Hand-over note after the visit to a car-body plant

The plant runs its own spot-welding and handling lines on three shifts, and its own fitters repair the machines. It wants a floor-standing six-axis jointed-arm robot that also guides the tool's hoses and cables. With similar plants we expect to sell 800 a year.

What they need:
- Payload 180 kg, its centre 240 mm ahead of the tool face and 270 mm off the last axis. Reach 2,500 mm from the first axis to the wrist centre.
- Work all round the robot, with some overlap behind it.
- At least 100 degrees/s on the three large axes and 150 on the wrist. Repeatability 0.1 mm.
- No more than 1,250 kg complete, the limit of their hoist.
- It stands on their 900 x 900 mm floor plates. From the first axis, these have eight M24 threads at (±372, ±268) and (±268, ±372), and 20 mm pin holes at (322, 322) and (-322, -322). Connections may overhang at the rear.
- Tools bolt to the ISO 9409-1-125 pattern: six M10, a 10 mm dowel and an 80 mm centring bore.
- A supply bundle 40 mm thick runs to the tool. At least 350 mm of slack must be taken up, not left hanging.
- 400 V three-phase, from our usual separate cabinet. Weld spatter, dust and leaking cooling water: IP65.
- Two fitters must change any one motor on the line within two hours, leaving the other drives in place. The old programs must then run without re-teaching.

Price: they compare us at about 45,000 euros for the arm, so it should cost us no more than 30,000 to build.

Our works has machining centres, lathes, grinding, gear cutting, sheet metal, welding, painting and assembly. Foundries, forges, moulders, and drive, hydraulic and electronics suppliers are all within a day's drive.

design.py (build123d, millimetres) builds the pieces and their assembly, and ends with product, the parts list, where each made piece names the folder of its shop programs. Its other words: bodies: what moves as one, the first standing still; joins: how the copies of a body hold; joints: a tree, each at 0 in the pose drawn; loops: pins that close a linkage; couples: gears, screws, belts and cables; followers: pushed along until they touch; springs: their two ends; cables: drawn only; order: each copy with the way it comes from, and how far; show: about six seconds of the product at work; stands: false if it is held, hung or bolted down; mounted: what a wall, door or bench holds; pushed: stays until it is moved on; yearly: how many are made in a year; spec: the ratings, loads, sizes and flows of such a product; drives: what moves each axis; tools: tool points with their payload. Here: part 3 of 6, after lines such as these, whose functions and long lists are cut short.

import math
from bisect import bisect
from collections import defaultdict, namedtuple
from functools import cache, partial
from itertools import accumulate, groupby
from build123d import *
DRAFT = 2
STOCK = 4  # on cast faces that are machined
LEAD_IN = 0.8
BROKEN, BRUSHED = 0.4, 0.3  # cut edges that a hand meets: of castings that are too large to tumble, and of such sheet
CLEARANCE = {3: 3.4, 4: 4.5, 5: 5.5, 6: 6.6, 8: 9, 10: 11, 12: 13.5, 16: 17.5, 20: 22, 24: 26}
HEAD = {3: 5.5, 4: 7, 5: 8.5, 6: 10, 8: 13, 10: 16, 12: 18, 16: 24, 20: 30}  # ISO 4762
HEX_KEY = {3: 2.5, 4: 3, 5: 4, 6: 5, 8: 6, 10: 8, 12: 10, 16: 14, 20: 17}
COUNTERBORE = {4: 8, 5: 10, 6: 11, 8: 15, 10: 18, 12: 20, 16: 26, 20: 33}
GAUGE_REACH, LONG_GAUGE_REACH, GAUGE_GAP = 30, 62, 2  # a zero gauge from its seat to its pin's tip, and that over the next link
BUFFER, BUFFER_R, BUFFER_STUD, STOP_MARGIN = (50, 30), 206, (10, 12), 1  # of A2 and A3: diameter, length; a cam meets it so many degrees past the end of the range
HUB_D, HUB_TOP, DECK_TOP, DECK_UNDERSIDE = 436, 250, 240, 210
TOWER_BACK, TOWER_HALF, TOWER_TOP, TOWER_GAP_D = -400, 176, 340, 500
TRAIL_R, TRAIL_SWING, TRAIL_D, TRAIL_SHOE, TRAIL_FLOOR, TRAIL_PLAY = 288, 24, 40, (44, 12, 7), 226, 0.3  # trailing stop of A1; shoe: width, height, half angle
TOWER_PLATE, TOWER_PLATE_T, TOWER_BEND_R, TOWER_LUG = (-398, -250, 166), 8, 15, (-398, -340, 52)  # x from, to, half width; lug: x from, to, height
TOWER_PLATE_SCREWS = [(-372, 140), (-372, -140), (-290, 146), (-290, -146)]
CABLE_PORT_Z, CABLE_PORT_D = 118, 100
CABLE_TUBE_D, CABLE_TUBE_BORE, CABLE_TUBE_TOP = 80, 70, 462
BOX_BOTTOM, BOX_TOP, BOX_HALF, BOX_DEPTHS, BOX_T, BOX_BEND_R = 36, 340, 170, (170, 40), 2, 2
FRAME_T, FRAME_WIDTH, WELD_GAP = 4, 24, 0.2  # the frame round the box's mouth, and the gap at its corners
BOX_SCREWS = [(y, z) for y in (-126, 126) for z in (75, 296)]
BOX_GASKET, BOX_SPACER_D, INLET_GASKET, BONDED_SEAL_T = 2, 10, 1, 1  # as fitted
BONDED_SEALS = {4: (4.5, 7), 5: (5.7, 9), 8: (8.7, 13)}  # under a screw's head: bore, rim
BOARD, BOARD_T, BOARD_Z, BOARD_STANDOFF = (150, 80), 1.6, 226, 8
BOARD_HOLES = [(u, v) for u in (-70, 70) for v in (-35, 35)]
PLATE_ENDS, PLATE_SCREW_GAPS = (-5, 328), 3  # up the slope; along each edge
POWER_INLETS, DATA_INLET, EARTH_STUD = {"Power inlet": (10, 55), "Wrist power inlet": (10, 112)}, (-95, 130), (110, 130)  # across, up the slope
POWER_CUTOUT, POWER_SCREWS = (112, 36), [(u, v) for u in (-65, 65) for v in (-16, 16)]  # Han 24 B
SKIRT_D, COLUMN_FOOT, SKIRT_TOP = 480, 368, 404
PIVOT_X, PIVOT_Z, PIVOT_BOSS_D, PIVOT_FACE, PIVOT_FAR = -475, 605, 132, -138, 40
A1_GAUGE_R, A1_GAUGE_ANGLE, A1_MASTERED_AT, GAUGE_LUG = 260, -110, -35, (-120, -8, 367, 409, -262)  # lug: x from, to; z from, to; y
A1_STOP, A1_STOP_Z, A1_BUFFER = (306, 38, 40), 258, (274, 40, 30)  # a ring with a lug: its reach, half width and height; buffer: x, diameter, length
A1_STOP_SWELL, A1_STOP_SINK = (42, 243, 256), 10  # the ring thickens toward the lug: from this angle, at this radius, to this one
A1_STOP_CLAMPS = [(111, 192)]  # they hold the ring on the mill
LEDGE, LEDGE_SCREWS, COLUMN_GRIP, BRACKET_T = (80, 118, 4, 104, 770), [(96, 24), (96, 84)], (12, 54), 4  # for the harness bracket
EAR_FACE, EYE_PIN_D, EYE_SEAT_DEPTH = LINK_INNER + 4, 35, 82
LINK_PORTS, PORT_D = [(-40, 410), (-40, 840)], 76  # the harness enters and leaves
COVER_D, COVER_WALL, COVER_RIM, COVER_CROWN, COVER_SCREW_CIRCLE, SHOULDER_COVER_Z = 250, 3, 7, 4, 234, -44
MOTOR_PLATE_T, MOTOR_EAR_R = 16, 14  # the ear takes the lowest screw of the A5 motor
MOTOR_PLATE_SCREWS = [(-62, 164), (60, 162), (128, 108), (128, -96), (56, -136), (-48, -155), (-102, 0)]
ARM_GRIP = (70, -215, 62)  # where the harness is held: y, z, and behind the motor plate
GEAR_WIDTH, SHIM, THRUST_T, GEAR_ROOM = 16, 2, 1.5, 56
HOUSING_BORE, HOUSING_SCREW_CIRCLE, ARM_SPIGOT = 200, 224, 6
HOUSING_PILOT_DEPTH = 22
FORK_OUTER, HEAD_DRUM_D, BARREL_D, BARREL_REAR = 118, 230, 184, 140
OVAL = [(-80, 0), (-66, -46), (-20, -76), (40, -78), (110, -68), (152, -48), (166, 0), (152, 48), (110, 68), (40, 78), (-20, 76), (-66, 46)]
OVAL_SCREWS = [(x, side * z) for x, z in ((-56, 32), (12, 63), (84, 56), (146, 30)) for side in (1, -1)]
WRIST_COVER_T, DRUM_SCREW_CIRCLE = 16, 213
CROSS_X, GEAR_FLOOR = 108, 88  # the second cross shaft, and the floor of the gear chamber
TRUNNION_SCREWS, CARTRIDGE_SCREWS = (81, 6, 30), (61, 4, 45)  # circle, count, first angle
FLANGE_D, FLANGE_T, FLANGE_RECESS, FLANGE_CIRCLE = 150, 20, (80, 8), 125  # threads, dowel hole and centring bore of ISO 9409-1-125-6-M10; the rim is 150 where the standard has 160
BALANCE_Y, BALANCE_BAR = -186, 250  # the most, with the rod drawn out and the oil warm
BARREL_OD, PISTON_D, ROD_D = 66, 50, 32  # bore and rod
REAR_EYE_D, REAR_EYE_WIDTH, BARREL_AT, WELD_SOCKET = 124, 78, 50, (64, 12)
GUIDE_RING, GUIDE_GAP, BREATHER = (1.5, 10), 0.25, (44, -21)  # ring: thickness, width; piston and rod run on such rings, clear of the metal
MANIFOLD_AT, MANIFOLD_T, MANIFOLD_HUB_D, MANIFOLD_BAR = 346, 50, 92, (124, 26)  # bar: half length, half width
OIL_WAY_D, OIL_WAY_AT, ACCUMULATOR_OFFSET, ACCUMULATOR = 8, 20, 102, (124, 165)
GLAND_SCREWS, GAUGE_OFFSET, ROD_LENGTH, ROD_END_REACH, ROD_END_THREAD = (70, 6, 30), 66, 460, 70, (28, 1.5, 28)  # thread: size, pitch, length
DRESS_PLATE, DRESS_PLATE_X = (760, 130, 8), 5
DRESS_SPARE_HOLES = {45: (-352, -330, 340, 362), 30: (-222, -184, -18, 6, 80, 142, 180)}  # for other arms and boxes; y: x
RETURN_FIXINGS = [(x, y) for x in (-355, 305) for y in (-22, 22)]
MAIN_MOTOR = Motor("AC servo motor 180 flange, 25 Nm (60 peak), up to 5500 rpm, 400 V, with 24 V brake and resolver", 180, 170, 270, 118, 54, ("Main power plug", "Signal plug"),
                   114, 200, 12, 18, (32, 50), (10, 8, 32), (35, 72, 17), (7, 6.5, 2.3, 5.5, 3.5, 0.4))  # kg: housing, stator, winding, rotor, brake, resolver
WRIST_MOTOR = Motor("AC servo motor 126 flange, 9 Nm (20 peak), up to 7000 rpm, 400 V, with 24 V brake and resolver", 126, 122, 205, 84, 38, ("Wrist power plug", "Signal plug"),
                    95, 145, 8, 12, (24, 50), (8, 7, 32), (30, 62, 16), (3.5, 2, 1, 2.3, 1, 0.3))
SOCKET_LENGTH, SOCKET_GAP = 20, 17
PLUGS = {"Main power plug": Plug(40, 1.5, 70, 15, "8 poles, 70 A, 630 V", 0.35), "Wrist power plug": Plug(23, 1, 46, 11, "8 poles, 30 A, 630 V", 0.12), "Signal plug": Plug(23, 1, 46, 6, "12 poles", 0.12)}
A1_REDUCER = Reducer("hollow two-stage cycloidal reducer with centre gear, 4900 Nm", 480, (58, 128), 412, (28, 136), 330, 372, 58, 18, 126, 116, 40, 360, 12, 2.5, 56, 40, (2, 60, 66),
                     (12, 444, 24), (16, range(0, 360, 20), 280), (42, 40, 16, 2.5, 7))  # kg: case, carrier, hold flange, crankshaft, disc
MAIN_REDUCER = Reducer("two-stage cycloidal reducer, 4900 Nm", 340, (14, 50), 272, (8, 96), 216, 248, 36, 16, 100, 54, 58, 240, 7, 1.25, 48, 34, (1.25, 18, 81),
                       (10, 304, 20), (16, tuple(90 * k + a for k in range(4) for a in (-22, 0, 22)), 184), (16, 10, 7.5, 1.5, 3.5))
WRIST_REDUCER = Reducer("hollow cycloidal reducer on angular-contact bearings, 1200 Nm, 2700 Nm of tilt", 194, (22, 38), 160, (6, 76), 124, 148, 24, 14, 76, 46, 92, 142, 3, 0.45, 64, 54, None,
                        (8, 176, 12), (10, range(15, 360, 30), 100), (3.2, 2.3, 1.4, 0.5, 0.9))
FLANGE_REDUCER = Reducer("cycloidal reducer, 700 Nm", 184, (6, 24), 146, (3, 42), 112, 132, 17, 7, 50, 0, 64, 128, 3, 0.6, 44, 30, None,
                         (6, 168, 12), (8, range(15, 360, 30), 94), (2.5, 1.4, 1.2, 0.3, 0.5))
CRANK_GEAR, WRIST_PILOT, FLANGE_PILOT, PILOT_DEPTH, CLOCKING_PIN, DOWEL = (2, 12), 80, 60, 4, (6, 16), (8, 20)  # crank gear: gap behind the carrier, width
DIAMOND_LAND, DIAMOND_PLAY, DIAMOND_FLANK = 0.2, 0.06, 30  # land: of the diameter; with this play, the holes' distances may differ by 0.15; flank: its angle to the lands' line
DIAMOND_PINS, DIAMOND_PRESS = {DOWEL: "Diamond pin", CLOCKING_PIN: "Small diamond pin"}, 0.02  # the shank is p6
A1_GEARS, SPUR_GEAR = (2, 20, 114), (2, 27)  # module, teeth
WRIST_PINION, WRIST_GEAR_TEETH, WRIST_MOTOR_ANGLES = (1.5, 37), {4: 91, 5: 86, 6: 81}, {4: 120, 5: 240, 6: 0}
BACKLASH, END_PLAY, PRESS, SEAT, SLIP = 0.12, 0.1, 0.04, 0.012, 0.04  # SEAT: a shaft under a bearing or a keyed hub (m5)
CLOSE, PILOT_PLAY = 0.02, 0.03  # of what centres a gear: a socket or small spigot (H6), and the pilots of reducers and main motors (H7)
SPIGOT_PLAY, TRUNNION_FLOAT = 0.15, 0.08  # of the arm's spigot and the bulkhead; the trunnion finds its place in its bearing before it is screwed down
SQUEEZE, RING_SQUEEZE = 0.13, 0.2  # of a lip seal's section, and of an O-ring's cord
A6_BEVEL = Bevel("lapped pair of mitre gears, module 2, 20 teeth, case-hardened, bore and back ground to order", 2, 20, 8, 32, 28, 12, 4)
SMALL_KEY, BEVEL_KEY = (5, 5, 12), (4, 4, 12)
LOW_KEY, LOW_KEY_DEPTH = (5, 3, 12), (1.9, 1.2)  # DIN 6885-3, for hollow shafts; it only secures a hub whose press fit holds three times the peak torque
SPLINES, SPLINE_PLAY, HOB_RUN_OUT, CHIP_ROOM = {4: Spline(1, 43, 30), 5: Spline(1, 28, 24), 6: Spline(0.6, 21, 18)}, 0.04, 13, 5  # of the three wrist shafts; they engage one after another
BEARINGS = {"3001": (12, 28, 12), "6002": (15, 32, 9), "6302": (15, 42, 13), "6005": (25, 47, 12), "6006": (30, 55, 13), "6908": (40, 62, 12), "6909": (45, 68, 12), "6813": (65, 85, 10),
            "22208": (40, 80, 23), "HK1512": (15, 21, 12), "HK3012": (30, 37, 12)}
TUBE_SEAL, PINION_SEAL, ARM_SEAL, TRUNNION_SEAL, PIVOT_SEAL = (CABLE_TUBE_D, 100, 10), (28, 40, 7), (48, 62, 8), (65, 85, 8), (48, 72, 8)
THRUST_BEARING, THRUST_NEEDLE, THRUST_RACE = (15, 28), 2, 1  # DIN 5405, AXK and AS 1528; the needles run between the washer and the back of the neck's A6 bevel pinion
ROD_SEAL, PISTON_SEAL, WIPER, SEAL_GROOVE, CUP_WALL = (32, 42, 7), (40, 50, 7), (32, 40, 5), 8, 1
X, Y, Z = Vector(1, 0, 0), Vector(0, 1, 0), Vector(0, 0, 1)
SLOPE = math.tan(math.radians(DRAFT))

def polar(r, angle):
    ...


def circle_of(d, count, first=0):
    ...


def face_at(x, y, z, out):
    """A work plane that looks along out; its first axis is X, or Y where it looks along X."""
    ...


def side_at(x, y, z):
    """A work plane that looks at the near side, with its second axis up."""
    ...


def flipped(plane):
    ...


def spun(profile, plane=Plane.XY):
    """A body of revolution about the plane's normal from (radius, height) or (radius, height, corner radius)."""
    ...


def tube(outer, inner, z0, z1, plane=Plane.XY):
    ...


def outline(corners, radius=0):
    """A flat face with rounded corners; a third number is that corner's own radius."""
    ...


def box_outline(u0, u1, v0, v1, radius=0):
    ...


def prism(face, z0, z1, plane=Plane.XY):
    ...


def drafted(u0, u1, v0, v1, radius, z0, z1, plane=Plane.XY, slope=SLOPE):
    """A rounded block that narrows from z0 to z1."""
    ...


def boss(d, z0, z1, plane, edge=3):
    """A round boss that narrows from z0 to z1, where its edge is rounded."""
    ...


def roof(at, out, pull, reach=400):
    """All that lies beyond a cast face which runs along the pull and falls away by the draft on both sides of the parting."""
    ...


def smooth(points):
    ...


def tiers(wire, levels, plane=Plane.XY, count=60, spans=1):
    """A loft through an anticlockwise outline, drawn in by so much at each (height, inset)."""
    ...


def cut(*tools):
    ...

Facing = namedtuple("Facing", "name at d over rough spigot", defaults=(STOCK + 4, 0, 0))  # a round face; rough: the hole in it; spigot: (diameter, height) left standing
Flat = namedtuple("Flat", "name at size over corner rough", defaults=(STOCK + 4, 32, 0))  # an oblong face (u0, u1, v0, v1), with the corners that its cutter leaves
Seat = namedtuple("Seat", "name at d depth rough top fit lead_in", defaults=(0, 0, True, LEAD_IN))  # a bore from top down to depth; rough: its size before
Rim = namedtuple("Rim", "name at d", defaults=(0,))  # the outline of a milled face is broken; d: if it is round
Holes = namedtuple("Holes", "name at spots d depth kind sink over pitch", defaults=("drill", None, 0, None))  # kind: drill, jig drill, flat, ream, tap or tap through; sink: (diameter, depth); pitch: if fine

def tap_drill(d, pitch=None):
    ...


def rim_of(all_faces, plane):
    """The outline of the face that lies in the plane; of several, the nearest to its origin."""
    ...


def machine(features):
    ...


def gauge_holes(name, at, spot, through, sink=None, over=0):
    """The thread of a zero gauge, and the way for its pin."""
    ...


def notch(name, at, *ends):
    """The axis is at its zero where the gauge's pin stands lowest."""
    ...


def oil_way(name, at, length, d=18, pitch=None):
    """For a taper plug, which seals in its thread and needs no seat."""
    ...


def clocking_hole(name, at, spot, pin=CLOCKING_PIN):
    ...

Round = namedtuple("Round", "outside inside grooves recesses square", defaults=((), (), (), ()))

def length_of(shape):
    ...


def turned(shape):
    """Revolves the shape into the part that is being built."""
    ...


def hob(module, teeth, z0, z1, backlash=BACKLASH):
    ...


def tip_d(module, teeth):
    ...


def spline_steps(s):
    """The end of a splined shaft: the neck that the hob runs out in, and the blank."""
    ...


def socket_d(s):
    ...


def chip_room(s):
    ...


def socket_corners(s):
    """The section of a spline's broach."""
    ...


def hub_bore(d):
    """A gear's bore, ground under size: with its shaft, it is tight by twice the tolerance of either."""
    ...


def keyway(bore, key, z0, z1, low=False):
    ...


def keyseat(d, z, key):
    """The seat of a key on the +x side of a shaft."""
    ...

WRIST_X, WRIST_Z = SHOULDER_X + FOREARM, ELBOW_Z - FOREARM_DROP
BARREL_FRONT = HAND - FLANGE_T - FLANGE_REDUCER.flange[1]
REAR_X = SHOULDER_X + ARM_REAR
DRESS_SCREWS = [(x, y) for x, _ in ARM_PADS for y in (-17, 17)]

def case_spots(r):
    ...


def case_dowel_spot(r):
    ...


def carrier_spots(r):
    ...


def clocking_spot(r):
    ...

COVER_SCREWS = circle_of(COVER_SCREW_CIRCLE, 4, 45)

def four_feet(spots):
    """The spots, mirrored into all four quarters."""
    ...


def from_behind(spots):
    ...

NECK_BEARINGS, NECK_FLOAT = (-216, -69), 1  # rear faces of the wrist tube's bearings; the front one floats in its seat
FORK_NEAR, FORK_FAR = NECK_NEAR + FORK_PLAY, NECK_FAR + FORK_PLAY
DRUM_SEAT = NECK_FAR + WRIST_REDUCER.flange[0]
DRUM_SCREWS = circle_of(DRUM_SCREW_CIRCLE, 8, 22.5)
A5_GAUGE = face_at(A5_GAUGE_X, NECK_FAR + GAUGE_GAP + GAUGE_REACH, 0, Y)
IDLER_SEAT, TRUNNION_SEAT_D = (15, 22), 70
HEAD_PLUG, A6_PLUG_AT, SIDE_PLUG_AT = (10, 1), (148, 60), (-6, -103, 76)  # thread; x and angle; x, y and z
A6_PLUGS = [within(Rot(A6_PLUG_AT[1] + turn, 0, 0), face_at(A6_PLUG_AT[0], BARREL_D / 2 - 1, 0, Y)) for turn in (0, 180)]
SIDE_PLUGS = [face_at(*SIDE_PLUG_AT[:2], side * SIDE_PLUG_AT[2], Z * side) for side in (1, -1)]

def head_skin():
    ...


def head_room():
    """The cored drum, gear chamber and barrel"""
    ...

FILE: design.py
def head_cuts():
    far, near, front = face_at(0, FORK_OUTER, 0, Y), side_at(0, -FORK_OUTER, 0), face_at(BARREL_FRONT, 0, 0, X)
    second, idler, floor = side_at(CROSS_X, -FORK_OUTER, 0), side_at(CROSS_X / 2, -FORK_OUTER, 0), FORK_OUTER - GEAR_FLOOR
    seat, deep = FORK_OUTER - DRUM_SEAT, FLANGE_REDUCER.length - FLANGE_REDUCER.flange[1] + 2
    return [Flat("drum", far, (-128, 170, -128, 128)),
            Seat("A5 case seat", far, WRIST_REDUCER.flange_d + 4, seat, WRIST_REDUCER.body_d - 2 * STOCK, 0, False),
            Seat("A5 reducer pilot", far, WRIST_REDUCER.body_d + PILOT_PLAY, FORK_OUTER - FORK_FAR + 1, WRIST_REDUCER.body_d - 2 * STOCK, seat),
            Holes("A5 case screws", far.offset(-seat), case_spots(WRIST_REDUCER), 8, DRUM_SEAT - FORK_FAR + 4, "tap"),
            Holes("drum cover screws", far, DRUM_SCREWS, 5, 12, "tap"),
            *gauge_holes("A5 zero gauge", A5_GAUGE, (0, 0), GAUGE_REACH, (20, 0), STOCK + 1),
            Flat("gear side", near, (-92, 180, -92, 92)),
            Seat("gear chamber", near, 96, floor, 62, 0, False), Seat("gear chamber", idler, 64, floor, 0, 0, False), Seat("gear chamber", second, 76, floor, 44, 0, False),
            Seat("trunnion", near, TRUNNION_SEAT_D, FORK_OUTER - FORK_NEAR + 1, 62, floor),
            Seat("cartridge", second, 50, FORK_OUTER + 24, 44, floor),
            Seat("idler pin", idler.offset(-floor), *IDLER_SEAT, lead_in=0),  # the pin's chamfer leads it in
            Holes("trunnion screws", near.offset(-floor), circle_of(*TRUNNION_SCREWS), 5, 11, "tap"),
            Holes("cartridge screws", second.offset(-floor), circle_of(*CARTRIDGE_SCREWS), 5, 11, "tap"),
            Holes("side cover screws", near, OVAL_SCREWS, 5, 12, "tap"),
            Facing("barrel", front, BARREL_D + 10, rough=FLANGE_REDUCER.body_d - 2 * STOCK),
            Seat("A6 reducer pilot", front, FLANGE_REDUCER.body_d + PILOT_PLAY, deep, 36),
            Seat("way for the bevel wheel", front, 48, BARREL_FRONT - CROSS_X - 4, 36, deep, False),
            Holes("A6 case screws", front, case_spots(FLANGE_REDUCER), 6, 16, "tap"),
            clocking_hole("A6 case dowel", front, case_dowel_spot(FLANGE_REDUCER)),
            Rim("edge of the drum", far), Rim("edge of the gear side", near), Rim("edge of the barrel", front, BARREL_D),
            *[Holes("A6 filler or drain", port, [(0, 0)], HEAD_PLUG[0], 16, "tap", None, 6, HEAD_PLUG[1]) for port in A6_PLUGS],
            *[hole for port in SIDE_PLUGS for hole in oil_way("filler or drain of the gear chamber", port, 32, *HEAD_PLUG)]]


def make_head():
    with BuildPart() as part:
        add(head_skin())
        cut(head_room())
        machine(head_cuts())
    return part.part


@cache
def side_cover_skin():
    t = WRIST_COVER_T
    return tiers(smooth(OVAL), [(-STOCK, 0), (6, 0.5), (t - 4, 4), (t - 1, 10), (t, 20)])


def side_cover_room():
    room = -38, 132, -42, 42, 30, -STOCK
    return drafted(*room, WRIST_COVER_T - 6, slope=0.3) + drafted(*room, -24)


def side_cover_cuts():
    return [Flat("joint face", face_at(0, 0, 0, -Z), (-92, 180, -92, 92)),
            Holes("screws", Plane.XY.offset(WRIST_COVER_T), OVAL_SCREWS, CLEARANCE[5], WRIST_COVER_T + 0.5, "flat", (COUNTERBORE[5], 6))]


def make_side_cover():
    with BuildPart() as part:
        add(side_cover_skin())
        cut(side_cover_room())
        machine(side_cover_cuts())
    return part.part


def drum_cover_skin():
    r, t = HEAD_DRUM_D / 2, WRIST_COVER_T
    return spun([(0, -STOCK), (r, -STOCK), (r - 1, t - 2, 7), (0, t + 2)])


def drum_cover_room():
    t = WRIST_COVER_T
    return spun([(0, t - 8), (16, t - 8), (20, t - 6), (92, t - 7, 5), (97, -STOCK), (96, -24), (0, -24)])


def drum_cover_cuts():
    top = Plane.XY.offset(WRIST_COVER_T)
    return [Facing("joint face", face_at(0, 0, 0, -Z), HEAD_DRUM_D + 10, rough=186),
            Holes("screws", top, DRUM_SCREWS, CLEARANCE[5], WRIST_COVER_T + 0.5, "flat", (COUNTERBORE[5], 6)),
            Holes("oil plug", top, [(0, 0)], 18, 12, "tap through", (28, 0.5), 4)]


def make_drum_cover():
    with BuildPart() as part:
        add(drum_cover_skin())
        cut(drum_cover_room())
        machine(drum_cover_cuts())
    return part.part


# ================================================================ drive parts
PINION_AT = 5  # a pinion's mouth, just clear of the collar on the motor's shaft; a centre screw clamps its web to the shaft's end
WRIST_LEVELS = {axis: SHIM + k * (GEAR_WIDTH + SHIM) for k, axis in enumerate((6, 5, 4))}  # each gear's rear face, ahead of the motor plate


def pinion_socket(m):
    return m.shaft[0] + CLOSE, m.shaft[1] - PINION_AT


def socket_keyway(m):
    bore, depth = pinion_socket(m)
    return bore, m.key[0], 0, depth - 4


# The A3 pinion is located by its motor alone: its journal floats in the bearing, and its tips are topped to pass through it.
SOCKET, MAIN_TEETH, TOPPED = pinion_socket(MAIN_MOTOR), MAIN_REDUCER.gears[:2], 0.4
MAIN_PINIONS = {1: (Round([(50, 49), (34, 13), (tip_d(*A1_GEARS[:2]), 20)], [SOCKET, (9, 27), (15, 10)], square=(45, 62, 72, 82)), A1_GEARS[:2]),
                2: (Round([(48, 52), (28, 72), (19, 15), (tip_d(*MAIN_TEETH), 16)], [SOCKET, (9, 110)], square=(45, 139, 155)), MAIN_TEETH),
                3: (Round([(48, 52), (28, 157), (25 - CLOSE, 16), (19, 12), (tip_d(*MAIN_TEETH) - TOPPED, 16)], [SOCKET, (12, 105), (9, 6), (13.5, 97)], square=(45, 150, 156, 225, 237, 253)), MAIN_TEETH)}


def main_pinion(axis):
    shape, teeth = MAIN_PINIONS[axis]
    with BuildPart() as part:
        turned(shape)
        keyway(*socket_keyway(MAIN_MOTOR))
        hob(*teeth, length_of(shape) - shape.outside[-1][1], length_of(shape))
    return part.part


def make_a1_pinion():
    return main_pinion(1)


def make_a2_pinion():
    return main_pinion(2)


def make_a3_pinion():
    return main_pinion(3)


WRIST_PINION_LENGTH = 66


def wrist_pinion_blank(axis):
    """Its nose is slim where it lies beside the A4 gear."""
    (bore, depth), first = pinion_socket(WRIST_MOTOR), WRIST_LEVELS[axis] + MOTOR_PLATE_T - PINION_AT
    hub = [(40, depth + 2 - first - GEAR_WIDTH)] * (axis == 6)
    steps = [(40, first), (tip_d(*WRIST_PINION), GEAR_WIDTH), *hub]
    return Round([*steps, (32, WRIST_PINION_LENGTH - sum(length for _, length in steps))], [(bore, depth), (CLEARANCE[8], WRIST_PINION_LENGTH - depth)], square=(depth, WRIST_PINION_LENGTH))


def wrist_pinion(axis):
    shape = wrist_pinion_blank(axis)
    with BuildPart() as part:
        turned(shape)
        keyway(*socket_keyway(WRIST_MOTOR))
        hob(*WRIST_PINION, shape.outside[0][1], shape.outside[0][1] + GEAR_WIDTH)
    return part.part


def make_a4_pinion():
    return wrist_pinion(4)


def make_a5_pinion():
    return wrist_pinion(5)


def make_a6_pinion():
    return wrist_pinion(6)


SHAFT_SEATS = {4: 45, 5: 30, 6: 15}


def wrist_gear_blank(axis):
    return Round([(tip_d(WRIST_PINION[0], WRIST_GEAR_TEETH[axis]), GEAR_WIDTH)], [(hub_bore(SHAFT_SEATS[axis]), GEAR_WIDTH)])


def wrist_gear(axis):
    with BuildPart() as part:
        turned(wrist_gear_blank(axis))
        keyway(SHAFT_SEATS[axis], SMALL_KEY[0], 0, GEAR_WIDTH, low=axis < 6)
        hob(WRIST_PINION[0], WRIST_GEAR_TEETH[axis], 0, GEAR_WIDTH)
    return part.part


def make_a4_gear():
    return wrist_gear(4)


def make_a5_gear():
    return wrist_gear(5)


def make_a6_gear():
    return wrist_gear(6)


# The three concentric shafts in the arm, each from its own rear end, and the two in the neck.
SHAFT_STARTS = {4: REAR_X + WRIST_LEVELS[4], 5: REAR_X + WRIST_LEVELS[5], 6: REAR_X - BEARINGS["6002"][2]}
NEEDLE_SEAT = 52  # at each end of the middle shaft: its two needle bearings keep the inner shaft from whirling


def splined(steps, axis, inside=()):
    """A shaft that ends in the spline of this axis."""
    return Round([*steps, *spline_steps(SPLINES[axis])], inside, square=[sum(length for _, length in steps) + k * HOB_RUN_OUT for k in (0, 1)])


OUTER_SHAFT = splined([(45 + SEAT, 30), (48, 20), (50, 650), (48, 82)], 4, [(37, 30), (36, 795)])
MIDDLE_SHAFT = splined([(30 + SEAT, 17), (30, 35), (32, 839)], 5, [(21, NEEDLE_SEAT), (20, 824), (21, NEEDLE_SEAT)])
INNER_SHAFT = splined([(15 + SEAT, 27), (15, 57), (17, 818), (15, 56)], 6)
WRIST_TUBE_X, WRIST_SHAFT_X = WRIST_X + NECK_BEARINGS[0] - 34, WRIST_X - 212
THRUST_ROOM = THRUST_NEEDLE + THRUST_RACE + END_PLAY  # between the tube's mouth and the A6 bevel pinion
WRIST_TUBE = Round([(46, 34), (40 + SEAT, 17), (36, 130), (30 + SEAT, 37 - THRUST_ROOM)], [(socket_d(SPLINES[5]), 72 + END_PLAY), (21, 146 - THRUST_ROOM - END_PLAY)],
                   [(37.5, 46, 1.85)], [chip_room(SPLINES[5])])
WRIST_SHAFT = Round([(24, 34), (15, 146), (12 + SEAT, 18)], [(socket_d(SPLINES[6]), SPLINES[6].length + CHIP_ROOM + 1)], (), [chip_room(SPLINES[6])])
FRONT_NEEDLE_X = WRIST_X - 48  # in the tube's mouth, close behind the A6 bevel pinion
A5_STUB = splined([(30 + SEAT, 24), (WRIST_REDUCER.bore + 5, 2), (WRIST_REDUCER.bore + PRESS, 19)], 4)  # its collar stops on the crankshaft
CROSS_SHAFT = Round([(12 + SEAT, 19), (15 + SEAT, 16), (20, 34), (15 + SEAT, 32.5)])  # it ends short of its gear's face
CROSS_SHAFT_Y = A6_BEVEL.back - 18
SHAFT_KEYS = {"outer": [keyseat(45, 8, LOW_KEY)], "middle": [keyseat(30, 8, LOW_KEY)], "inner": [keyseat(15, 19, SMALL_KEY)], "tube": [keyseat(30, 204, LOW_KEY)],
              "shaft": [keyseat(12, 188, BEVEL_KEY)], "stub": [keyseat(30, 12, SMALL_KEY)], "cross": [keyseat(12, 10, BEVEL_KEY), keyseat(15, 92, SMALL_KEY)]}
SHAFT_SPLINES, SHAFT_SOCKETS = {"outer": SPLINES[4], "middle": SPLINES[5], "inner": SPLINES[6], "stub": SPLINES[4]}, {"tube": SPLINES[5], "shaft": SPLINES[6]}


def keyed_shaft(shape, name):
    with BuildPart() as part:
        turned(shape)
        machine(SHAFT_KEYS[name])
        if s := SHAFT_SPLINES.get(name):
            hob(s.module, s.teeth, length_of(shape) - s.length, length_of(shape), SPLINE_PLAY)
        if s := SHAFT_SOCKETS.get(name):
            cut(prism(outline(socket_corners(s)), 0, s.length))
    return part.part


def make_outer_shaft():
    return keyed_shaft(OUTER_SHAFT, "outer")


def make_middle_shaft():
    return keyed_shaft(MIDDLE_SHAFT, "middle")


def make_inner_shaft():
    return keyed_shaft(INNER_SHAFT, "inner")


def make_wrist_tube():
    return keyed_shaft(WRIST_TUBE, "tube")

def make_wrist_shaft():
    return keyed_shaft(WRIST_SHAFT, "shaft")


def make_a5_stub():
    return keyed_shaft(A5_STUB, "stub")


def cross_shaft_cuts():
    """A stud in this thread draws the spur gear on, so that no force goes through the balls; a screw then holds it."""
    return [Holes("thread", Plane.XY.offset(length_of(CROSS_SHAFT)), [(0, 0)], 5, 14, "tap")]


def make_cross_shaft():
    with BuildPart() as part:
        add(keyed_shaft(CROSS_SHAFT, "cross"))
        machine(cross_shaft_cuts())
    return part.part


CARTRIDGE_Y, CARTRIDGE_FLANGE = 36, 8
CARTRIDGE_BORE = [BEARINGS["6302"][1:], (27, 34), BEARINGS["6302"][1:]]
TRUNNION = Round([(TRUNNION_SEAL[0], 22), (TRUNNION_SEAT_D - TRUNNION_FLOAT, 30), (92, CARTRIDGE_FLANGE)], CARTRIDGE_BORE, [(65.2, 34, 4)])
CARTRIDGE = Round([(50 - SLIP, 52), (72, CARTRIDGE_FLANGE)], CARTRIDGE_BORE)


def flange_holes(shape, pattern):
    return [Holes("screws", Plane.XY.offset(length_of(shape)), circle_of(*pattern), CLEARANCE[5], CARTRIDGE_FLANGE + 0.5)]


def plain(shape, features=()):
    with BuildPart() as part:
        turned(shape)
        machine(features)
    return part.part


def make_trunnion():
    return plain(TRUNNION, flange_holes(TRUNNION, TRUNNION_SCREWS))


def make_cartridge():
    return plain(CARTRIDGE, flange_holes(CARTRIDGE, CARTRIDGE_SCREWS))


SPUR_WIDTH, SPUR_HUB = 14, 6
SPUR_BLANK = Round([(24, SPUR_HUB), (tip_d(*SPUR_GEAR), SPUR_WIDTH)], [(15, SPUR_HUB + SPUR_WIDTH)])
GEAR_WASHER = Round([(22, 4)], [(CLEARANCE[5], 4)], square=(0, 4))
IDLER_BLANK = Round([(tip_d(*SPUR_GEAR), SPUR_WIDTH)], [(24, 1), (28, SPUR_WIDTH - 1)])
IDLER_SHANK = IDLER_SEAT[1] + CARTRIDGE_FLANGE + SPUR_HUB + 1
IDLER_PIN = Round([(IDLER_SEAT[0] + PRESS, IDLER_SHANK), (12, 15)], (), [(11.5, IDLER_SHANK + 12, 1.1)])


def make_spur_gear():
    with BuildPart() as part:
        turned(SPUR_BLANK)
        keyway(15, SMALL_KEY[0], 0, length_of(SPUR_BLANK))
        hob(*SPUR_GEAR, length_of(SPUR_BLANK) - SPUR_WIDTH, length_of(SPUR_BLANK))
    return part.part


def make_gear_washer():
    return plain(GEAR_WASHER)


def make_idler():
    with BuildPart() as part:
        turned(IDLER_BLANK)
        hob(*SPUR_GEAR, 0, SPUR_WIDTH)
    return part.part


def make_idler_pin():
    return plain(IDLER_PIN)


CABLE_TUBE = Round([(CABLE_TUBE_D + 2 * PRESS, DECK_TOP - DECK_UNDERSIDE), (CABLE_TUBE_D, CABLE_TUBE_TOP - DECK_TOP)], [(CABLE_TUBE_BORE, CABLE_TUBE_TOP - DECK_UNDERSIDE)])


def make_cable_tube():
    return plain(CABLE_TUBE)


BULKHEAD_T = HOUSING_PILOT_DEPTH - ARM_SPIGOT - 0.3
BULKHEAD = Round([(HOUSING_BORE - SPIGOT_PLAY, BULKHEAD_T)], [(52, 7), (ARM_SEAL[1], BULKHEAD_T - 7)], [(HOUSING_BORE - 4.8, 4, 4)])


def make_bulkhead():
    """Keeps the wrist's oil out of the arm."""
    return plain(BULKHEAD)


# ================================================================ tool flange, stops and covers
TOOL_FLANGE = Round([(FLANGE_D, FLANGE_T)], [(FLANGE_PILOT + SLIP, PILOT_DEPTH + 0.5), (0, FLANGE_T - PILOT_DEPTH - 0.5 - FLANGE_RECESS[1]), FLANGE_RECESS], [(FLANGE_D - 2, FLANGE_T / 2 - 1, 2)])


def tool_flange_cuts():
    front, back = Plane.XY.offset(FLANGE_T), face_at(0, 0, 0, -Z)
    return [Holes("tool screws", front, circle_of(FLANGE_CIRCLE, 6), 10, FLANGE_T + 0.5, "tap through"),
            Holes("tool dowel", front, [polar(FLANGE_CIRCLE / 2, 90)], 10, 10, "ream"),
            Holes("carrier screws", back, carrier_spots(FLANGE_REDUCER), 8, 13, "tap"),
            clocking_hole("carrier dowel", back, clocking_spot(FLANGE_REDUCER)),
            notch("A6 zero", back, (FLANGE_D / 2 - 3, 0), (FLANGE_D / 2 + 3, 0))]  # A6 is at zero when a blade lies in this notch and in that of the reducer's case


def make_tool_flange():
    return plain(TOOL_FLANGE, tool_flange_cuts())


TRAIL_LENGTH = TOWER_TOP - TRAIL_SHOE[1] - TRAIL_FLOOR - 1


def trailing_shoe():
    width, _, half = TRAIL_SHOE
    with BuildSketch(mode=Mode.PRIVATE) as sketch:
        with Locations((TRAIL_R, 0)):
            SlotArc(Edge.make_three_point_arc(*[polar(TRAIL_R, 180 + k * half) for k in (-1, 0, 1)]), width - 2 * END_PLAY)
    return sketch.sketch.face()


def make_trailing_stop():
    """The shoe slides under the tower plate; the pin hangs in the way of the A1 stop."""
    with BuildPart() as part:
        extrude(trailing_shoe(), TRAIL_SHOE[1] - 2 * END_PLAY, dir=Z)
        add(spun([(0, 0), (TRAIL_D / 2, 0), (TRAIL_D / 2, LEAD_IN - TRAIL_LENGTH), (TRAIL_D / 2 - LEAD_IN, -TRAIL_LENGTH), (0, -TRAIL_LENGTH)]))
    return part.part


A1_BUFFER_SEATS = [face_at(A1_BUFFER[0], side * A1_STOP[1], A1_STOP[2] / 2, Y * side) for side in (1, -1)]


def a1_stop_skin():
    (reach, half, height), (angle, step, crown) = A1_STOP, A1_STOP_SWELL
    with BuildSketch(mode=Mode.PRIVATE) as ring:
        with BuildLine():
            ThreePointArc(polar(step, -angle), (crown, 0), polar(step, angle))
            Polyline(polar(step, angle), (0, 0), polar(step, -angle))
        make_face()
        Circle(SKIRT_D / 2)
        add(box_outline(0, reach, -half - STOCK, half + STOCK, 10))
        fillet([corner for corner in ring.vertices() if abs(corner.Y) < 2 * half and step < corner.X < crown], 4)
        fillet([corner for corner in ring.vertices() if min(math.dist(tuple(corner)[:2], polar(SKIRT_D / 2, side * angle)) for side in (1, -1)) < 1], 2)
    outside = Solid.extrude_taper(Pos(0, 0, height + STOCK) * ring.sketch.face(), -Z * (height + STOCK), DRAFT)
    return outside - boss(A1_REDUCER.body_d - STOCK, -1, height + 2 * STOCK, Plane.XY, 1)


def a1_stop_cuts():
    (reach, half, height), r = A1_STOP, A1_REDUCER
    top, under = Plane.XY.offset(height), face_at(0, 0, 0, -Z)
    return [Holes("heads of the clamping screws", top, four_feet(A1_STOP_CLAMPS), 14, 8, "jig drill", over=STOCK),
            Holes("clamping holes", top, four_feet(A1_STOP_CLAMPS), CLEARANCE[6], height + 1, over=STOCK),
            Holes("case screws", top, case_spots(r), CLEARANCE[12], height + 1, over=STOCK),
            Facing("joint face", top, SKIRT_D + 20, STOCK + 1, r.body_d - 2 * STOCK),
            Flat("top of the lug", top, (reach - 96, reach + 34, -140, 140), STOCK + 1, 32),
            Seat("pilot", top, r.body_d + SPIGOT_PLAY, r.flange[0] - r.body[0] + 2, r.body_d - 2 * STOCK),
            Holes("heads of the case screws", under, case_spots(r), COUNTERBORE[12], A1_STOP_SINK, "flat"),
            *[Holes("buffer", seat, [(0, 0)], BUFFER_STUD[0], BUFFER_STUD[1] + 2, "tap", (A1_BUFFER[1] + 2, 0), 2 * STOCK + 2) for seat in A1_BUFFER_SEATS]]


def make_a1_stop():
    """A closed ring on the reducer's spigot, under all 24 screws of its case. A run into the stop at full speed, load and reach (5.7 kJ) crushes the buffer
    and winds up the arm, with about 360 kN: 290 MPa at the lug's root, 300 in the ring, and 19 kN on a screw. Buffer and trailing stop are renewed after that."""
    with BuildPart() as part:
        add(a1_stop_skin())
        machine(a1_stop_cuts())
    return part.part


COVER_BOSS_D, COVER_SEAT = 14, 3
COVER_GATE_FLAT = 0.6  # on the rim: what is left of the gate stays inside the cover's circle, and off its seat


def cover_dome(inset=0):
    r = COVER_D / 2
    radius = (r ** 2 + COVER_CROWN ** 2) / 2 / COVER_CROWN
    top = COVER_RIM + COVER_CROWN - inset
    with BuildPart() as part:
        with BuildSketch(Plane.XZ):
            with BuildLine():
                edge = r - inset - SLOPE * COVER_RIM
                rim = (edge, top - radius + math.sqrt(radius ** 2 - edge ** 2))
                Polyline((0, top), (0, 0), (r - inset, 0), rim)
                RadiusArc(rim, (0, top), -radius)
            make_face()
        revolve(axis=Axis.Z)
        cut(roof((r - COVER_GATE_FLAT, 0, 0), X, Z))
    return part.part


def cover_bosses():
    return [Pos(*spot) * spun([(0, 0), (COVER_BOSS_D / 2 - 0.2, 0), (COVER_BOSS_D / 2, COVER_RIM - 1), (0, COVER_RIM - 1)]) for spot in COVER_SCREWS]


def cover_screw_holes():
    return [Pos(*spot) * spun([(0, 0), (CLEARANCE[5] / 2, 0), (CLEARANCE[5] / 2, COVER_SEAT), (4.7, COVER_SEAT), (5, 20), (0, 20)]) for spot in COVER_SCREWS]


def make_joint_cover():
    with BuildPart() as part:
        add(cover_dome())
        cut(cover_dome(COVER_WALL))
        add(cover_bosses())
        cut(*cover_screw_holes())
    return part.part


# ================================================================ counterbalance
PIVOT_BEARING_AT = (REAR_EYE_WIDTH - BEARINGS["22208"][2]) / 2
REAR_EYE = Round([(REAR_EYE_D, REAR_EYE_WIDTH)], [(72, PIVOT_BEARING_AT), (80, REAR_EYE_WIDTH - PIVOT_BEARING_AT)], (), [(83.5, REAR_EYE_WIDTH - PIVOT_BEARING_AT, 2.65)])
# Barrel and manifold are honed as one after both welds; the hone runs out in the relief under the rear weld.
CYLINDER_BARREL = Round([(BARREL_OD, MANIFOLD_AT - BARREL_AT), (WELD_SOCKET[0] - SLIP, WELD_SOCKET[1])], [(PISTON_D + 1, 8), (PISTON_D, MANIFOLD_AT + WELD_SOCKET[1] - BARREL_AT - 8)])
GLAND = Round([(PISTON_D - SLIP, 24), (88, 22), (46, 14)], [(ROD_D + 2 * GUIDE_GAP, 60 - WIPER[2]), WIPER[1:]], [(45.2, 8, 4)],
              [(ROD_SEAL[1], 30, SEAL_GROOVE), (ROD_D + 2 * GUIDE_RING[0], 14, GUIDE_RING[1])])
PISTON = Round([(PISTON_D - 2 * GUIDE_GAP, 32)], [(COUNTERBORE[16], 16.5), (CLEARANCE[16], 6), (ROD_D + SLIP, 9.5)],
               [(PISTON_SEAL[0], 8, SEAL_GROOVE), (PISTON_D - 2 * GUIDE_RING[0], 19, GUIDE_RING[1])], [(35.2, 26, 2.7)])
PISTON_ROD = Round([(ROD_D, ROD_LENGTH), ROD_END_THREAD[::2]], (), [(ROD_END_THREAD[0] - 2.3, ROD_LENGTH, 4)])
PIVOT_SPACER = Round([(48, PIVOT_FACE - BALANCE_Y - BEARINGS["22208"][2] / 2)], [(40.2, PIVOT_FACE - BALANCE_Y - BEARINGS["22208"][2] / 2)])
PIVOT_PIN = Round([(40 - SLIP, 121.5), (50, 8)])
ROD_END_BALL, ROD_END_WIDTH, ROD_END_HEAD, BOOT_LENGTH = 47, 25, (78, 30), 116  # head: diameter, width
# An M12 screw draws the eye pin's head, the ball and the spacer against the ear with 70 kN, so that they bend as one: 70 MPa under the 27 kN pull, where the pin alone has 140.
EYE_GAP, EYE_WASHER = BALANCE_Y - ROD_END_WIDTH / 2 - EAR_FACE, (35, 13, 5)
EYE_SPACER = Round([(44, EYE_GAP)], [(EYE_PIN_D + 0.2, EYE_GAP)])
EYE_PIN = Round([(EYE_PIN_D - CLOSE, EYE_SEAT_DEPTH - 1.5 + EYE_GAP + ROD_END_WIDTH), (44, 8)])


GREASE_PORT = face_at(1 - REAR_EYE_D / 2, 0, REAR_EYE_WIDTH / 2, -X)


def rear_eye_cuts():
    """The air side of the piston breathes through a filter on the inner face, past the bearing"""
    (x, y), middle, inner = BREATHER, REAR_EYE_WIDTH / 2, face_at(0, 0, 0, -Z)
    return [Seat("socket for the barrel", face_at(REAR_EYE_D / 2, 0, middle, X), BARREL_OD + 0.2, REAR_EYE_D / 2 - BARREL_AT, 0, 0, False),
            Holes("air way from the barrel", face_at(BARREL_AT, y, middle, X), [(0, 0)], 6, BARREL_AT - x),
            Holes("breather", inner, [(x, -y)], 8, 8, "tap", pitch=1), Holes("air way", inner, [(x, -y)], tap_drill(8, 1), middle + 3),
            Holes("grease nipple", GREASE_PORT, [(0, 0)], 8, 8, "tap", (12, 0), 2, 1), Holes("grease way", GREASE_PORT, [(0, 0)], 4, (REAR_EYE_D - BEARINGS["22208"][1]) / 2)]


def make_rear_eye():
    return plain(REAR_EYE, rear_eye_cuts())


def make_cylinder_barrel():
    return plain(CYLINDER_BARREL)


def manifold_outline():
    half, width = MANIFOLD_BAR
    with BuildSketch(mode=Mode.PRIVATE) as sketch:
        RectangleRounded(2 * half, 2 * width, 12)
        Circle(MANIFOLD_HUB_D / 2)
        fillet([v for v in sketch.vertices() if abs(math.hypot(v.X, v.Y) - MANIFOLD_HUB_D / 2) < 1e-3], 12)
    return sketch.sketch.face()


MANIFOLD_ENDS = [face_at(side * MANIFOLD_BAR[0], 0, OIL_WAY_AT, X * side) for side in (1, -1)]
GAUGE_PORT, FILLING_PORT = (face_at(side * GAUGE_OFFSET, -side * MANIFOLD_BAR[1], OIL_WAY_AT, -Y * side) for side in (1, -1))


def manifold_cuts():
    front, rear = Plane.XY.offset(MANIFOLD_T), face_at(0, 0, 0, -Z)
    return [Seat("bore", front, PISTON_D, MANIFOLD_T + 1),
            Holes("gland screws", front, circle_of(*GLAND_SCREWS), 8, 15, "tap"),
            Seat("socket for the barrel", rear, *WELD_SOCKET, PISTON_D),
            Holes("accumulators", rear, [(ACCUMULATOR_OFFSET, 0), (-ACCUMULATOR_OFFSET, 0)], 18, 14, "tap"),
            *[Holes("oil way", end, [(0, 0)], OIL_WAY_D, MANIFOLD_BAR[0] - PISTON_D / 2 + 0.5) for end in MANIFOLD_ENDS],
            *[Holes("plug", end, [(0, 0)], 10, 10, "tap", pitch=1) for end in MANIFOLD_ENDS],
            *[Holes("port", port, [(0, 0)], 10, 20, "tap", pitch=1) for port in (GAUGE_PORT, FILLING_PORT)]]


def make_manifold():
    with BuildPart() as part:
        extrude(manifold_outline(), MANIFOLD_T, dir=Z)
        machine(manifold_cuts())
    return part.part


def gland_cuts():
    return [Holes("screws", Plane.XY.offset(46), circle_of(*GLAND_SCREWS), CLEARANCE[8], 22.5)]


def make_gland():
    return plain(GLAND, gland_cuts())


def make_piston():
    return plain(PISTON)


def piston_rod_cuts():
    return [Holes("thread", face_at(0, 0, 0, -Z), [(0, 0)], 16, 28, "tap")]


def make_piston_rod():
    return plain(PISTON_ROD, piston_rod_cuts())


def pin_cuts():
    return [Holes("thread", face_at(0, 0, 0, -Z), [(0, 0)], 12, 24, "tap")]


def make_pivot_pin():
    return plain(PIVOT_PIN, pin_cuts())


def make_pivot_spacer():
    return plain(PIVOT_SPACER)


def make_eye_pin():
    return plain(EYE_PIN, pin_cuts())


def make_eye_spacer():
    return plain(EYE_SPACER)


# ================================================================ sheet metal
# A panel is its corners (anticlockwise), its holes (u, v, d) and its flanges (from, to, panel), each bent up by 90 degrees.
Panel = namedtuple("Panel", "corners holes flanges", defaults=((), ()))


def hinge(a, b):
    """A flange's frame: x runs back along the edge from a to b, y out from it."""
    return Pos(*b) * Rot(0, 0, math.degrees(math.atan2(a[1] - b[1], a[0] - b[0])))


def bent_up(t, r):
    return Pos(0, 0, t + r) * Rot(90, 0, 0) * Pos(0, 0, -t - r)


def fold(panel, t, r, place=Location()):
    """Adds the panel and its flanges to the part that is being built."""
    add(place * prism(outline(panel.corners), 0, t))
    for a, b, flange in panel.flanges:
        edge = place * hinge(a, b)
        add(edge * (tube(2 * (r + t), 2 * r, 0, math.dist(a, b), face_at(0, 0, r + t, X)) & prism(box_outline(-1, 2000, 0, 50), -1, r + t)))
        fold(flange, t, r, edge * bent_up(t, r))
    if panel.holes:
        cut(*[place * Pos(u, v) * tube(d, 0, -1, t + 1) for u, v, d in panel.holes])


def brush(t):
    """Breaks the first panel's outline on both sides, but not where it runs into a bend."""
    bends = faces().filter_by(GeomType.CYLINDER).edges()
    rims = [rim_of(faces(), side) for side in (flipped(Plane.XY), Plane.XY.offset(t))]
    chamfer([edge for rim in rims for edge in rim.edges() if edge not in bends], BRUSHED)


def oblong(u0, u1, v0, v1):
    return [(u0, v0), (u1, v0), (u1, v1), (u0, v1)]


BOX_PLANE = Plane((TOWER_BACK, 0, 0), x_dir=-Y, z_dir=-X)
BOX_EDGE = BOX_T + BOX_BEND_R
BOX_HEIGHT = BOX_TOP - BOX_BOTTOM - 2 * BOX_EDGE
BOX_SLOPE = Vector(BOX_DEPTHS[0] - BOX_DEPTHS[1], 0, BOX_HEIGHT)
RIM_PLANE = Plane((TOWER_BACK - BOX_DEPTHS[0], 0, BOX_BOTTOM + BOX_EDGE), x_dir=-Y, z_dir=BOX_SLOPE.cross(Y)).offset(FRAME_T)
PLATE_PLANE = RIM_PLANE.offset(BOX_GASKET)
PLATE_SCREWS = [((BOX_HALF - FRAME_WIDTH / 2) * (2 * i / PLATE_SCREW_GAPS - 1), PLATE_ENDS[0] + FRAME_WIDTH / 2 + (PLATE_ENDS[1] - PLATE_ENDS[0] - FRAME_WIDTH) * j / PLATE_SCREW_GAPS)
                for i in range(PLATE_SCREW_GAPS + 1) for j in range(PLATE_SCREW_GAPS + 1) if {i, j} & {0, PLATE_SCREW_GAPS}]
INLET_SCREWS = [(x + u, y + v) for x, y in POWER_INLETS.values() for u, v in POWER_SCREWS]


def box_panel():
    """All four walls reach the frame, and meet each other at their inner edges."""
    half, low, high, past = BOX_HALF - BOX_EDGE, BOX_BOTTOM + BOX_EDGE, BOX_TOP - BOX_EDGE, BOX_BEND_R - WELD_GAP

    def reach(z):
        return BOX_DEPTHS[0] - (z - low) * BOX_SLOPE.X / BOX_HEIGHT - BOX_EDGE

    def side(first, last):
        return Panel([(-past, 0), (BOX_HEIGHT + past, 0), (BOX_HEIGHT + past, reach(last)), (-past, reach(first))])

    def lid(z):
        return Panel(oblong(-2 - past, 2 * half - 2 + past, 0, reach(z)))

    ends = low - past, high + past
    holes = [(y, z, CLEARANCE[8]) for y, z in BOX_SCREWS] + [(u, BOARD_Z + v, 4.2) for u, v in BOARD_HOLES] + [(0, CABLE_PORT_Z, PORT_D)]
    return Panel(oblong(-half, half, low, high), holes, [((half - 2, high), (2 - half, high), lid(BOX_TOP)), ((2 - half, low), (half - 2, low), lid(BOX_BOTTOM + BOX_T)),
                                                         ((half, low), (half, high), side(*ends[::-1])), ((-half, high), (-half, low), side(*ends))])


def make_connection_box():
    """Its corners are welded shut, and the frame is welded on all round; the beads aren't drawn"""
    with BuildPart() as part:
        fold(box_panel(), BOX_T, BOX_BEND_R)
    return part.part


def box_frame_panel():
    return Panel(oblong(-BOX_HALF, BOX_HALF, *PLATE_ENDS))


def box_frame_window():
    return oblong(FRAME_WIDTH - BOX_HALF, BOX_HALF - FRAME_WIDTH, PLATE_ENDS[0] + FRAME_WIDTH, PLATE_ENDS[1] - FRAME_WIDTH)


def box_frame_cuts():
    return [Holes("plate screws", Plane.XY.offset(FRAME_T), PLATE_SCREWS, 5, FRAME_T + 0.5, "tap through")]


def make_box_frame():
    """One flat, unbroken seat for the gasket."""
    with BuildPart() as part:
        fold(box_frame_panel(), FRAME_T, 0)
        brush(FRAME_T)
        cut(prism(outline(box_frame_window()), -1, FRAME_T + 1))
        machine(box_frame_cuts())
    return part.part


def connector_plate_panel():
    holes = [(*spot, CLEARANCE[5]) for spot in PLATE_SCREWS] + [(*spot, CLEARANCE[4]) for spot in INLET_SCREWS]
    return Panel(oblong(-BOX_HALF, BOX_HALF, *PLATE_ENDS), holes + [(*DATA_INLET, 20.5), (*EARTH_STUD, CLEARANCE[8])])


def power_windows():
    w, h = POWER_CUTOUT
    return [oblong(u - w / 2, u + w / 2, v - h / 2, v + h / 2) for u, v in POWER_INLETS.values()]


def make_connector_plate():
    with BuildPart() as part:
        fold(connector_plate_panel(), BOX_T, BOX_BEND_R)
        brush(BOX_T)
        cut(*[prism(outline(window), -1, BOX_T + 1) for window in power_windows()])
    return part.part


def tower_plate_panel():
    """Its front edge is cut back for the pin of the A1 zero gauge."""
    (x0, x1, half), (a, b, height) = TOWER_PLATE, TOWER_LUG
    bend = TOWER_PLATE_T + TOWER_BEND_R
    edge, back = 8 - half, -A1_GAUGE_R - 7
    ear = Panel([(0, 0), (b - a, 0), (b - a, height - bend), (b - a - 22, height - bend), (0, height - bend - 8)])
    corners = [(x0, edge), (x1, edge), (x1, -95), (back, -30), (back, 30), (x1, 95), (x1, half), (x0, half)]
    return Panel(corners, [(*spot, CLEARANCE[6]) for spot in TOWER_PLATE_SCREWS], [((a, edge), (b, edge), ear)])


def make_tower_plate():
    with BuildPart() as part:
        fold(tower_plate_panel(), TOWER_PLATE_T, TOWER_BEND_R)
        brush(TOWER_PLATE_T)
    return part.part


def column_bracket_panel():
    (x, y), r = COLUMN_GRIP, PORT_D / 2 + 10
    return Panel([(x - r, y - r, 30), (LEDGE[1] - 8, y - r, 6), (LEDGE[1] - 8, y + r, 6), (x - r, y + r, 30)], [(x, y, PORT_D), *[(*spot, CLEARANCE[8]) for spot in LEDGE_SCREWS]])


def make_column_bracket():
    with BuildPart() as part:
        fold(column_bracket_panel(), BRACKET_T, BRACKET_T)
    return part.part


ARM_BRACKET_SCREWS = from_behind(MOTOR_PLATE_SCREWS[3:5])


def arm_bracket_panel():
    """Seen from behind the motor plate, with v downward."""
    (y, z, back), r, ((u0, v0), (u1, v1)) = ARM_GRIP, PORT_D / 2 + 10, ARM_BRACKET_SCREWS
    edge, reach = -z - 2 * BRACKET_T, back - 2 * BRACKET_T
    shelf = Panel([(0, 0), (2 * r, 0), (2 * r, reach + r, 30), (0, reach + r, 30)], [(r, reach, PORT_D)])
    corners = [(y - r, edge), (y - r, v1 + 4, 10), (u0 + 14, v0 - 24, 10), (u0 + 14, v1, 10), (y + r, edge - 20), (y + r, edge)]
    return Panel(corners, [(*spot, CLEARANCE[8]) for spot in ARM_BRACKET_SCREWS], [((y + r, edge), (y - r, edge), shelf)])


def make_arm_bracket():
    with BuildPart() as part:
        fold(arm_bracket_panel(), BRACKET_T, BRACKET_T)
    return part.part


def dress_plate_panel():
    length, width, _ = DRESS_PLATE
    spare = [(x, side * y, CLEARANCE[8]) for y, row in DRESS_SPARE_HOLES.items() for x in row for side in (1, -1)]
    return Panel(oblong(DRESS_PLATE_X - length / 2, DRESS_PLATE_X + length / 2, -width / 2, width / 2), [(*spot, CLEARANCE[10]) for spot in DRESS_SCREWS] + spare)


def dress_plate_cuts():
    return [Holes("return box screws", Plane.XY.offset(DRESS_PLATE[2]), RETURN_FIXINGS, 8, DRESS_PLATE[2] + 0.5, "tap through")]


def make_dress_plate():
    with BuildPart() as part:
        fold(dress_plate_panel(), DRESS_PLATE[2], 0)
        brush(DRESS_PLATE[2])
        machine(dress_plate_cuts())
    return part.part


def make_resolver_board():
    with BuildPart() as part:
        with BuildSketch():
            Rectangle(*BOARD)
            with Locations(BOARD_HOLES):
                Circle(1.6, mode=Mode.SUBTRACT)
        extrude(amount=BOARD_T)
    return part.part


# ================================================================ standard parts
def hexagon(across_flats, z0, z1):
    return prism(outline(circle_of(across_flats / math.cos(math.radians(30)), 6)), z0, z1)


def one(*solids, less=()):
    with BuildPart() as part:
        add(list(solids))
        if less:
            cut(*less)
    return part.part


@cache
def make_screw(d, length):
    r, head = d / 2, HEAD[d] / 2
    body = spun([(0, -length), (r - 0.6, -length), (r, 0.6 - length), (r, 0), (head, 0), (head, 0.9 * d), (head - 0.1 * d, d), (0, d)])
    return one(body, less=[hexagon(HEX_KEY[d], 0.45 * d, d)])


@cache
def make_ring(outer, inner, height):
    """A washer, shim, seal or bush."""
    return one(tube(outer, inner, 0, height))


@cache
def make_nut(d, across_flats, height):
    return one(hexagon(across_flats, 0, height), less=[tube(d, 0, 0, height)])


def make_bonded_seal(d):
    """As fitted, with its rubber lip pressed flat"""
    return make_ring(*BONDED_SEALS[d][::-1], BONDED_SEAL_T)


@cache
def make_dowel(d, length):
    return one(spun([(0, 0), (0.4 * d, 0), (d / 2, 0.1 * d), (d / 2, length - 0.1 * d), (0.4 * d, length), (0, length)]))


def make_diamond_pin(d, length):
    """Half of it is a round shank; the head keeps two lands, on +y and -y."""
    r, middle, land, slope = (d - DIAMOND_PLAY) / 2, length / 2, DIAMOND_LAND * d / 2, math.tan(math.radians(DIAMOND_FLANK))
    tip, shank = math.sqrt(r ** 2 - land ** 2) + land / slope, (d + DIAMOND_PRESS) / 2
    with BuildPart() as part:
        add(spun([(0, middle), (r, middle), (r, length - 0.1 * d), (0.4 * d, length), (0, length)]))
        with BuildSketch(Plane.XY.offset(middle)):
            Polygon((tip * slope, 0), (0, tip), (-tip * slope, 0), (0, -tip), align=None)
        extrude(amount=middle, mode=Mode.INTERSECT)
        add(spun([(0, 0), (0.4 * d, 0), (shank, 0.1 * d), (shank, middle), (0, middle)]))
    return part.part


@cache
def make_key(width, height, length):
    with BuildPart() as part:
        with BuildSketch():
            SlotOverall(length, width, rotation=90)
        extrude(amount=height)
    return part.part


@cache
def make_circlip(outer, inner, thickness):
    return one(tube(outer, inner, 0, thickness), less=[prism(box_outline(0, outer, -inner / 12, inner / 12), 0, thickness)])


@cache
def make_o_ring(bore, cord):
    with BuildPart() as part:
        Torus((bore + cord) / 2, cord / 2)
    return part.part


def ring_depth(cord):
    return (1 - RING_SQUEEZE) * cord


def face_groove(bore, cord, face):
    """For an O-ring, in a face that looks along the plane's normal."""
    return tube(bore + 2.35 * cord, bore - 0.35 * cord, -ring_depth(cord), 1, face)


def ring_place(cord, face):
    return face.offset(-ring_depth(cord) / 2).location


def make_box_gasket():
    """Foam tape, laid as a frame; the plate squeezes it by a third, down to the spacers."""
    (low, high), half = PLATE_ENDS, BOX_HALF
    return one(prism(box_outline(-half, half, low, high), 0, 3),
               less=[prism(box_outline(22 - half, half - 22, low + 22, high - 22), -1, 4), *[Pos(*spot) * tube(BOX_SPACER_D, 0, -1, 4) for spot in PLATE_SCREWS]])


@cache
def make_shaft_seal(d, outer, width):
    """With its lip as moulded: the shaft spreads it."""
    r, big, wall = d / 2, outer / 2 + 0.1, min(width, outer - d) / 5
    lip, back = r - SQUEEZE * min(big - r, width + 0.1), r + 1.6 * wall
    return one(spun([(r + 0.1, 0), (big, 0), (big, width), (big - wall, width), (big - wall, wall), (back, wall), (back, 0.9 * width), (r + 0.1, 0.9 * width),
                     (lip, 0.75 * width), (lip, 0.6 * width), (r + 0.1, 0.45 * width)]))


def make_u_cup(d, outer, height):
    """As fitted, with its lips squeezed by 0.6 each; the heel lies on z = 0."""
    r, w = d / 2, (outer - d) / 2
    flank = [(0.3, 1), (0.12, 1), (0, 0.82), (0.05, 0.4), (0.02, 0.06), (0.07, 0)]
    return one(spun([(r + w / 2, 0.55 * height, 0.1 * w), *[(r + u * w, v * height) for u, v in flank], *[(r + w - u * w, v * height) for u, v in flank[::-1]]]))


def ball_row(d, outer, width, play=0):
    with BuildPart() as part:
        with Locations((0, 0, width / 2)):
            Torus((d + outer) / 4, min(0.14 * (outer - d), 0.4 * width) + play)
    return part.part


@cache
def make_inner_ring(d, outer, width):
    """With its balls, drawn as one row"""
    return one(tube(d + 0.32 * (outer - d), d, 0, width), ball_row(d, outer, width))


@cache
def make_outer_ring(d, outer, width, tight=0):
    """tight: its interference in an N7 seat."""
    return one(tube(outer + tight, outer - 0.32 * (outer - d), 0, width), less=[ball_row(d, outer, width, 0.03)])


@cache
def make_needle_cup(d, outer, width):
    r, big = d / 2 + 0.2 * ((outer - d) / 2 - CUP_WALL), (outer + PRESS / 2) / 2
    return one(spun([(r, 0), (big, 0, 0.8 * CUP_WALL), (big, width, 0.8 * CUP_WALL), (r, width), (r, width - CUP_WALL), (big - CUP_WALL, width - CUP_WALL), (big - CUP_WALL, CUP_WALL), (r, CUP_WALL)]))


@cache
def make_needles(d, outer, width):
    needle, end = (outer - d) / 2 - CUP_WALL, CUP_WALL + 0.1
    row, cage = d + needle, end + 0.2 * needle + 0.2
    return one(tube(row + 0.5 * needle, row - 0.4 * needle, end, width - end), *[Pos(*spot) * tube(needle - 0.02, 0, cage, width - cage) for spot in circle_of(row, int(2.4 * row / needle))])


def make_thrust_needles(d, outer):
    """A flat cage with its needles, which lie along its radii."""
    middle = THRUST_NEEDLE / 2
    needle = Pos(0, 0, middle) * tube(THRUST_NEEDLE - 0.02, 0, d / 2 + 1.5, outer / 2 - 1, Plane.YZ)
    return one(tube(outer - 0.2, d + 0.1, middle - 0.6, middle + 0.6), *[Rot(0, 0, turn) * needle for turn in range(0, 360, 20)])


@cache
def make_plug(d, length, collar, height, key):
    """DIN 908, with its sealing ring."""
    return one(tube(d, 0, -length, 0), tube(collar, 0, 0, height), less=[hexagon(key, height - key, height)])


def make_taper_plug(d, length, key):
    """DIN 906; its taper isn't drawn"""
    return one(tube(d, 0, -length, 0), less=[hexagon(key, -length / 2, 0)])


def make_end_cap(d, height):
    r = d / 2
    return one(spun([(0, height - 2), (r - 2, height - 2), (r - 2, 0), (r - 0.3, 0), (r + 0.3, 1.5), (r + 0.3, height), (0, height)]))


def make_pan_screw():
    return one(spun([(0, -6), (1.5, -6), (1.5, 0), (2.8, 0), (2.8, 2.4, 1), (0, 2.4)]), less=[prism(box_outline(-u, u, -v, v), 1, 3) for u, v in ((1.5, 0.3), (0.3, 1.5))])


def make_zero_gauge(reach):
    """A spring holds its pin back; with the cap off, the mastering probe presses the pin into the notch of the next link. Drawn as one piece"""
    stem = spun([(0, -reach), (1.5, 1.5 - reach), (1.5, 6 - reach), (3, 6 - reach), (3, -10), (4, -10), (4, 0), (0, 0)])
    return one(stem, hexagon(14, 0, 8), spun([(0, 8), (8, 8), (8, 22), (5, 26), (0, 26)]))


def make_buffer(d, length, stud, stud_length):
    return one(tube(stud, 0, -stud_length, 0), spun([(0, 0), (d / 2, 0), (d / 2, length, d / 5), (0, length)]))


# ================================================================ servo motors (origin: the flange, the shaft along +z)
def motor_levels(m):
    """Front and rear of the stator's room, the rear bearing's rear face, and the start of the cap."""
    rear = -round(0.56 * m.length)
    return -14 - m.bearing[2], rear, rear - m.bearing[2], m.cap_length - m.length


def motor_sockets(m):
    """Power, then signal."""
    apart = sum(PLUGS[plug].d for plug in m.plugs) / 2 + SOCKET_GAP
    return [face_at(m.cap / 2, side * apart / 2, m.cap_length / 2 - m.length, X) for side in (1, -1)]


def motor_bearings(m):
    return [Pos(0, 0, -10 - m.bearing[2]), Pos(0, 0, motor_levels(m)[2])]
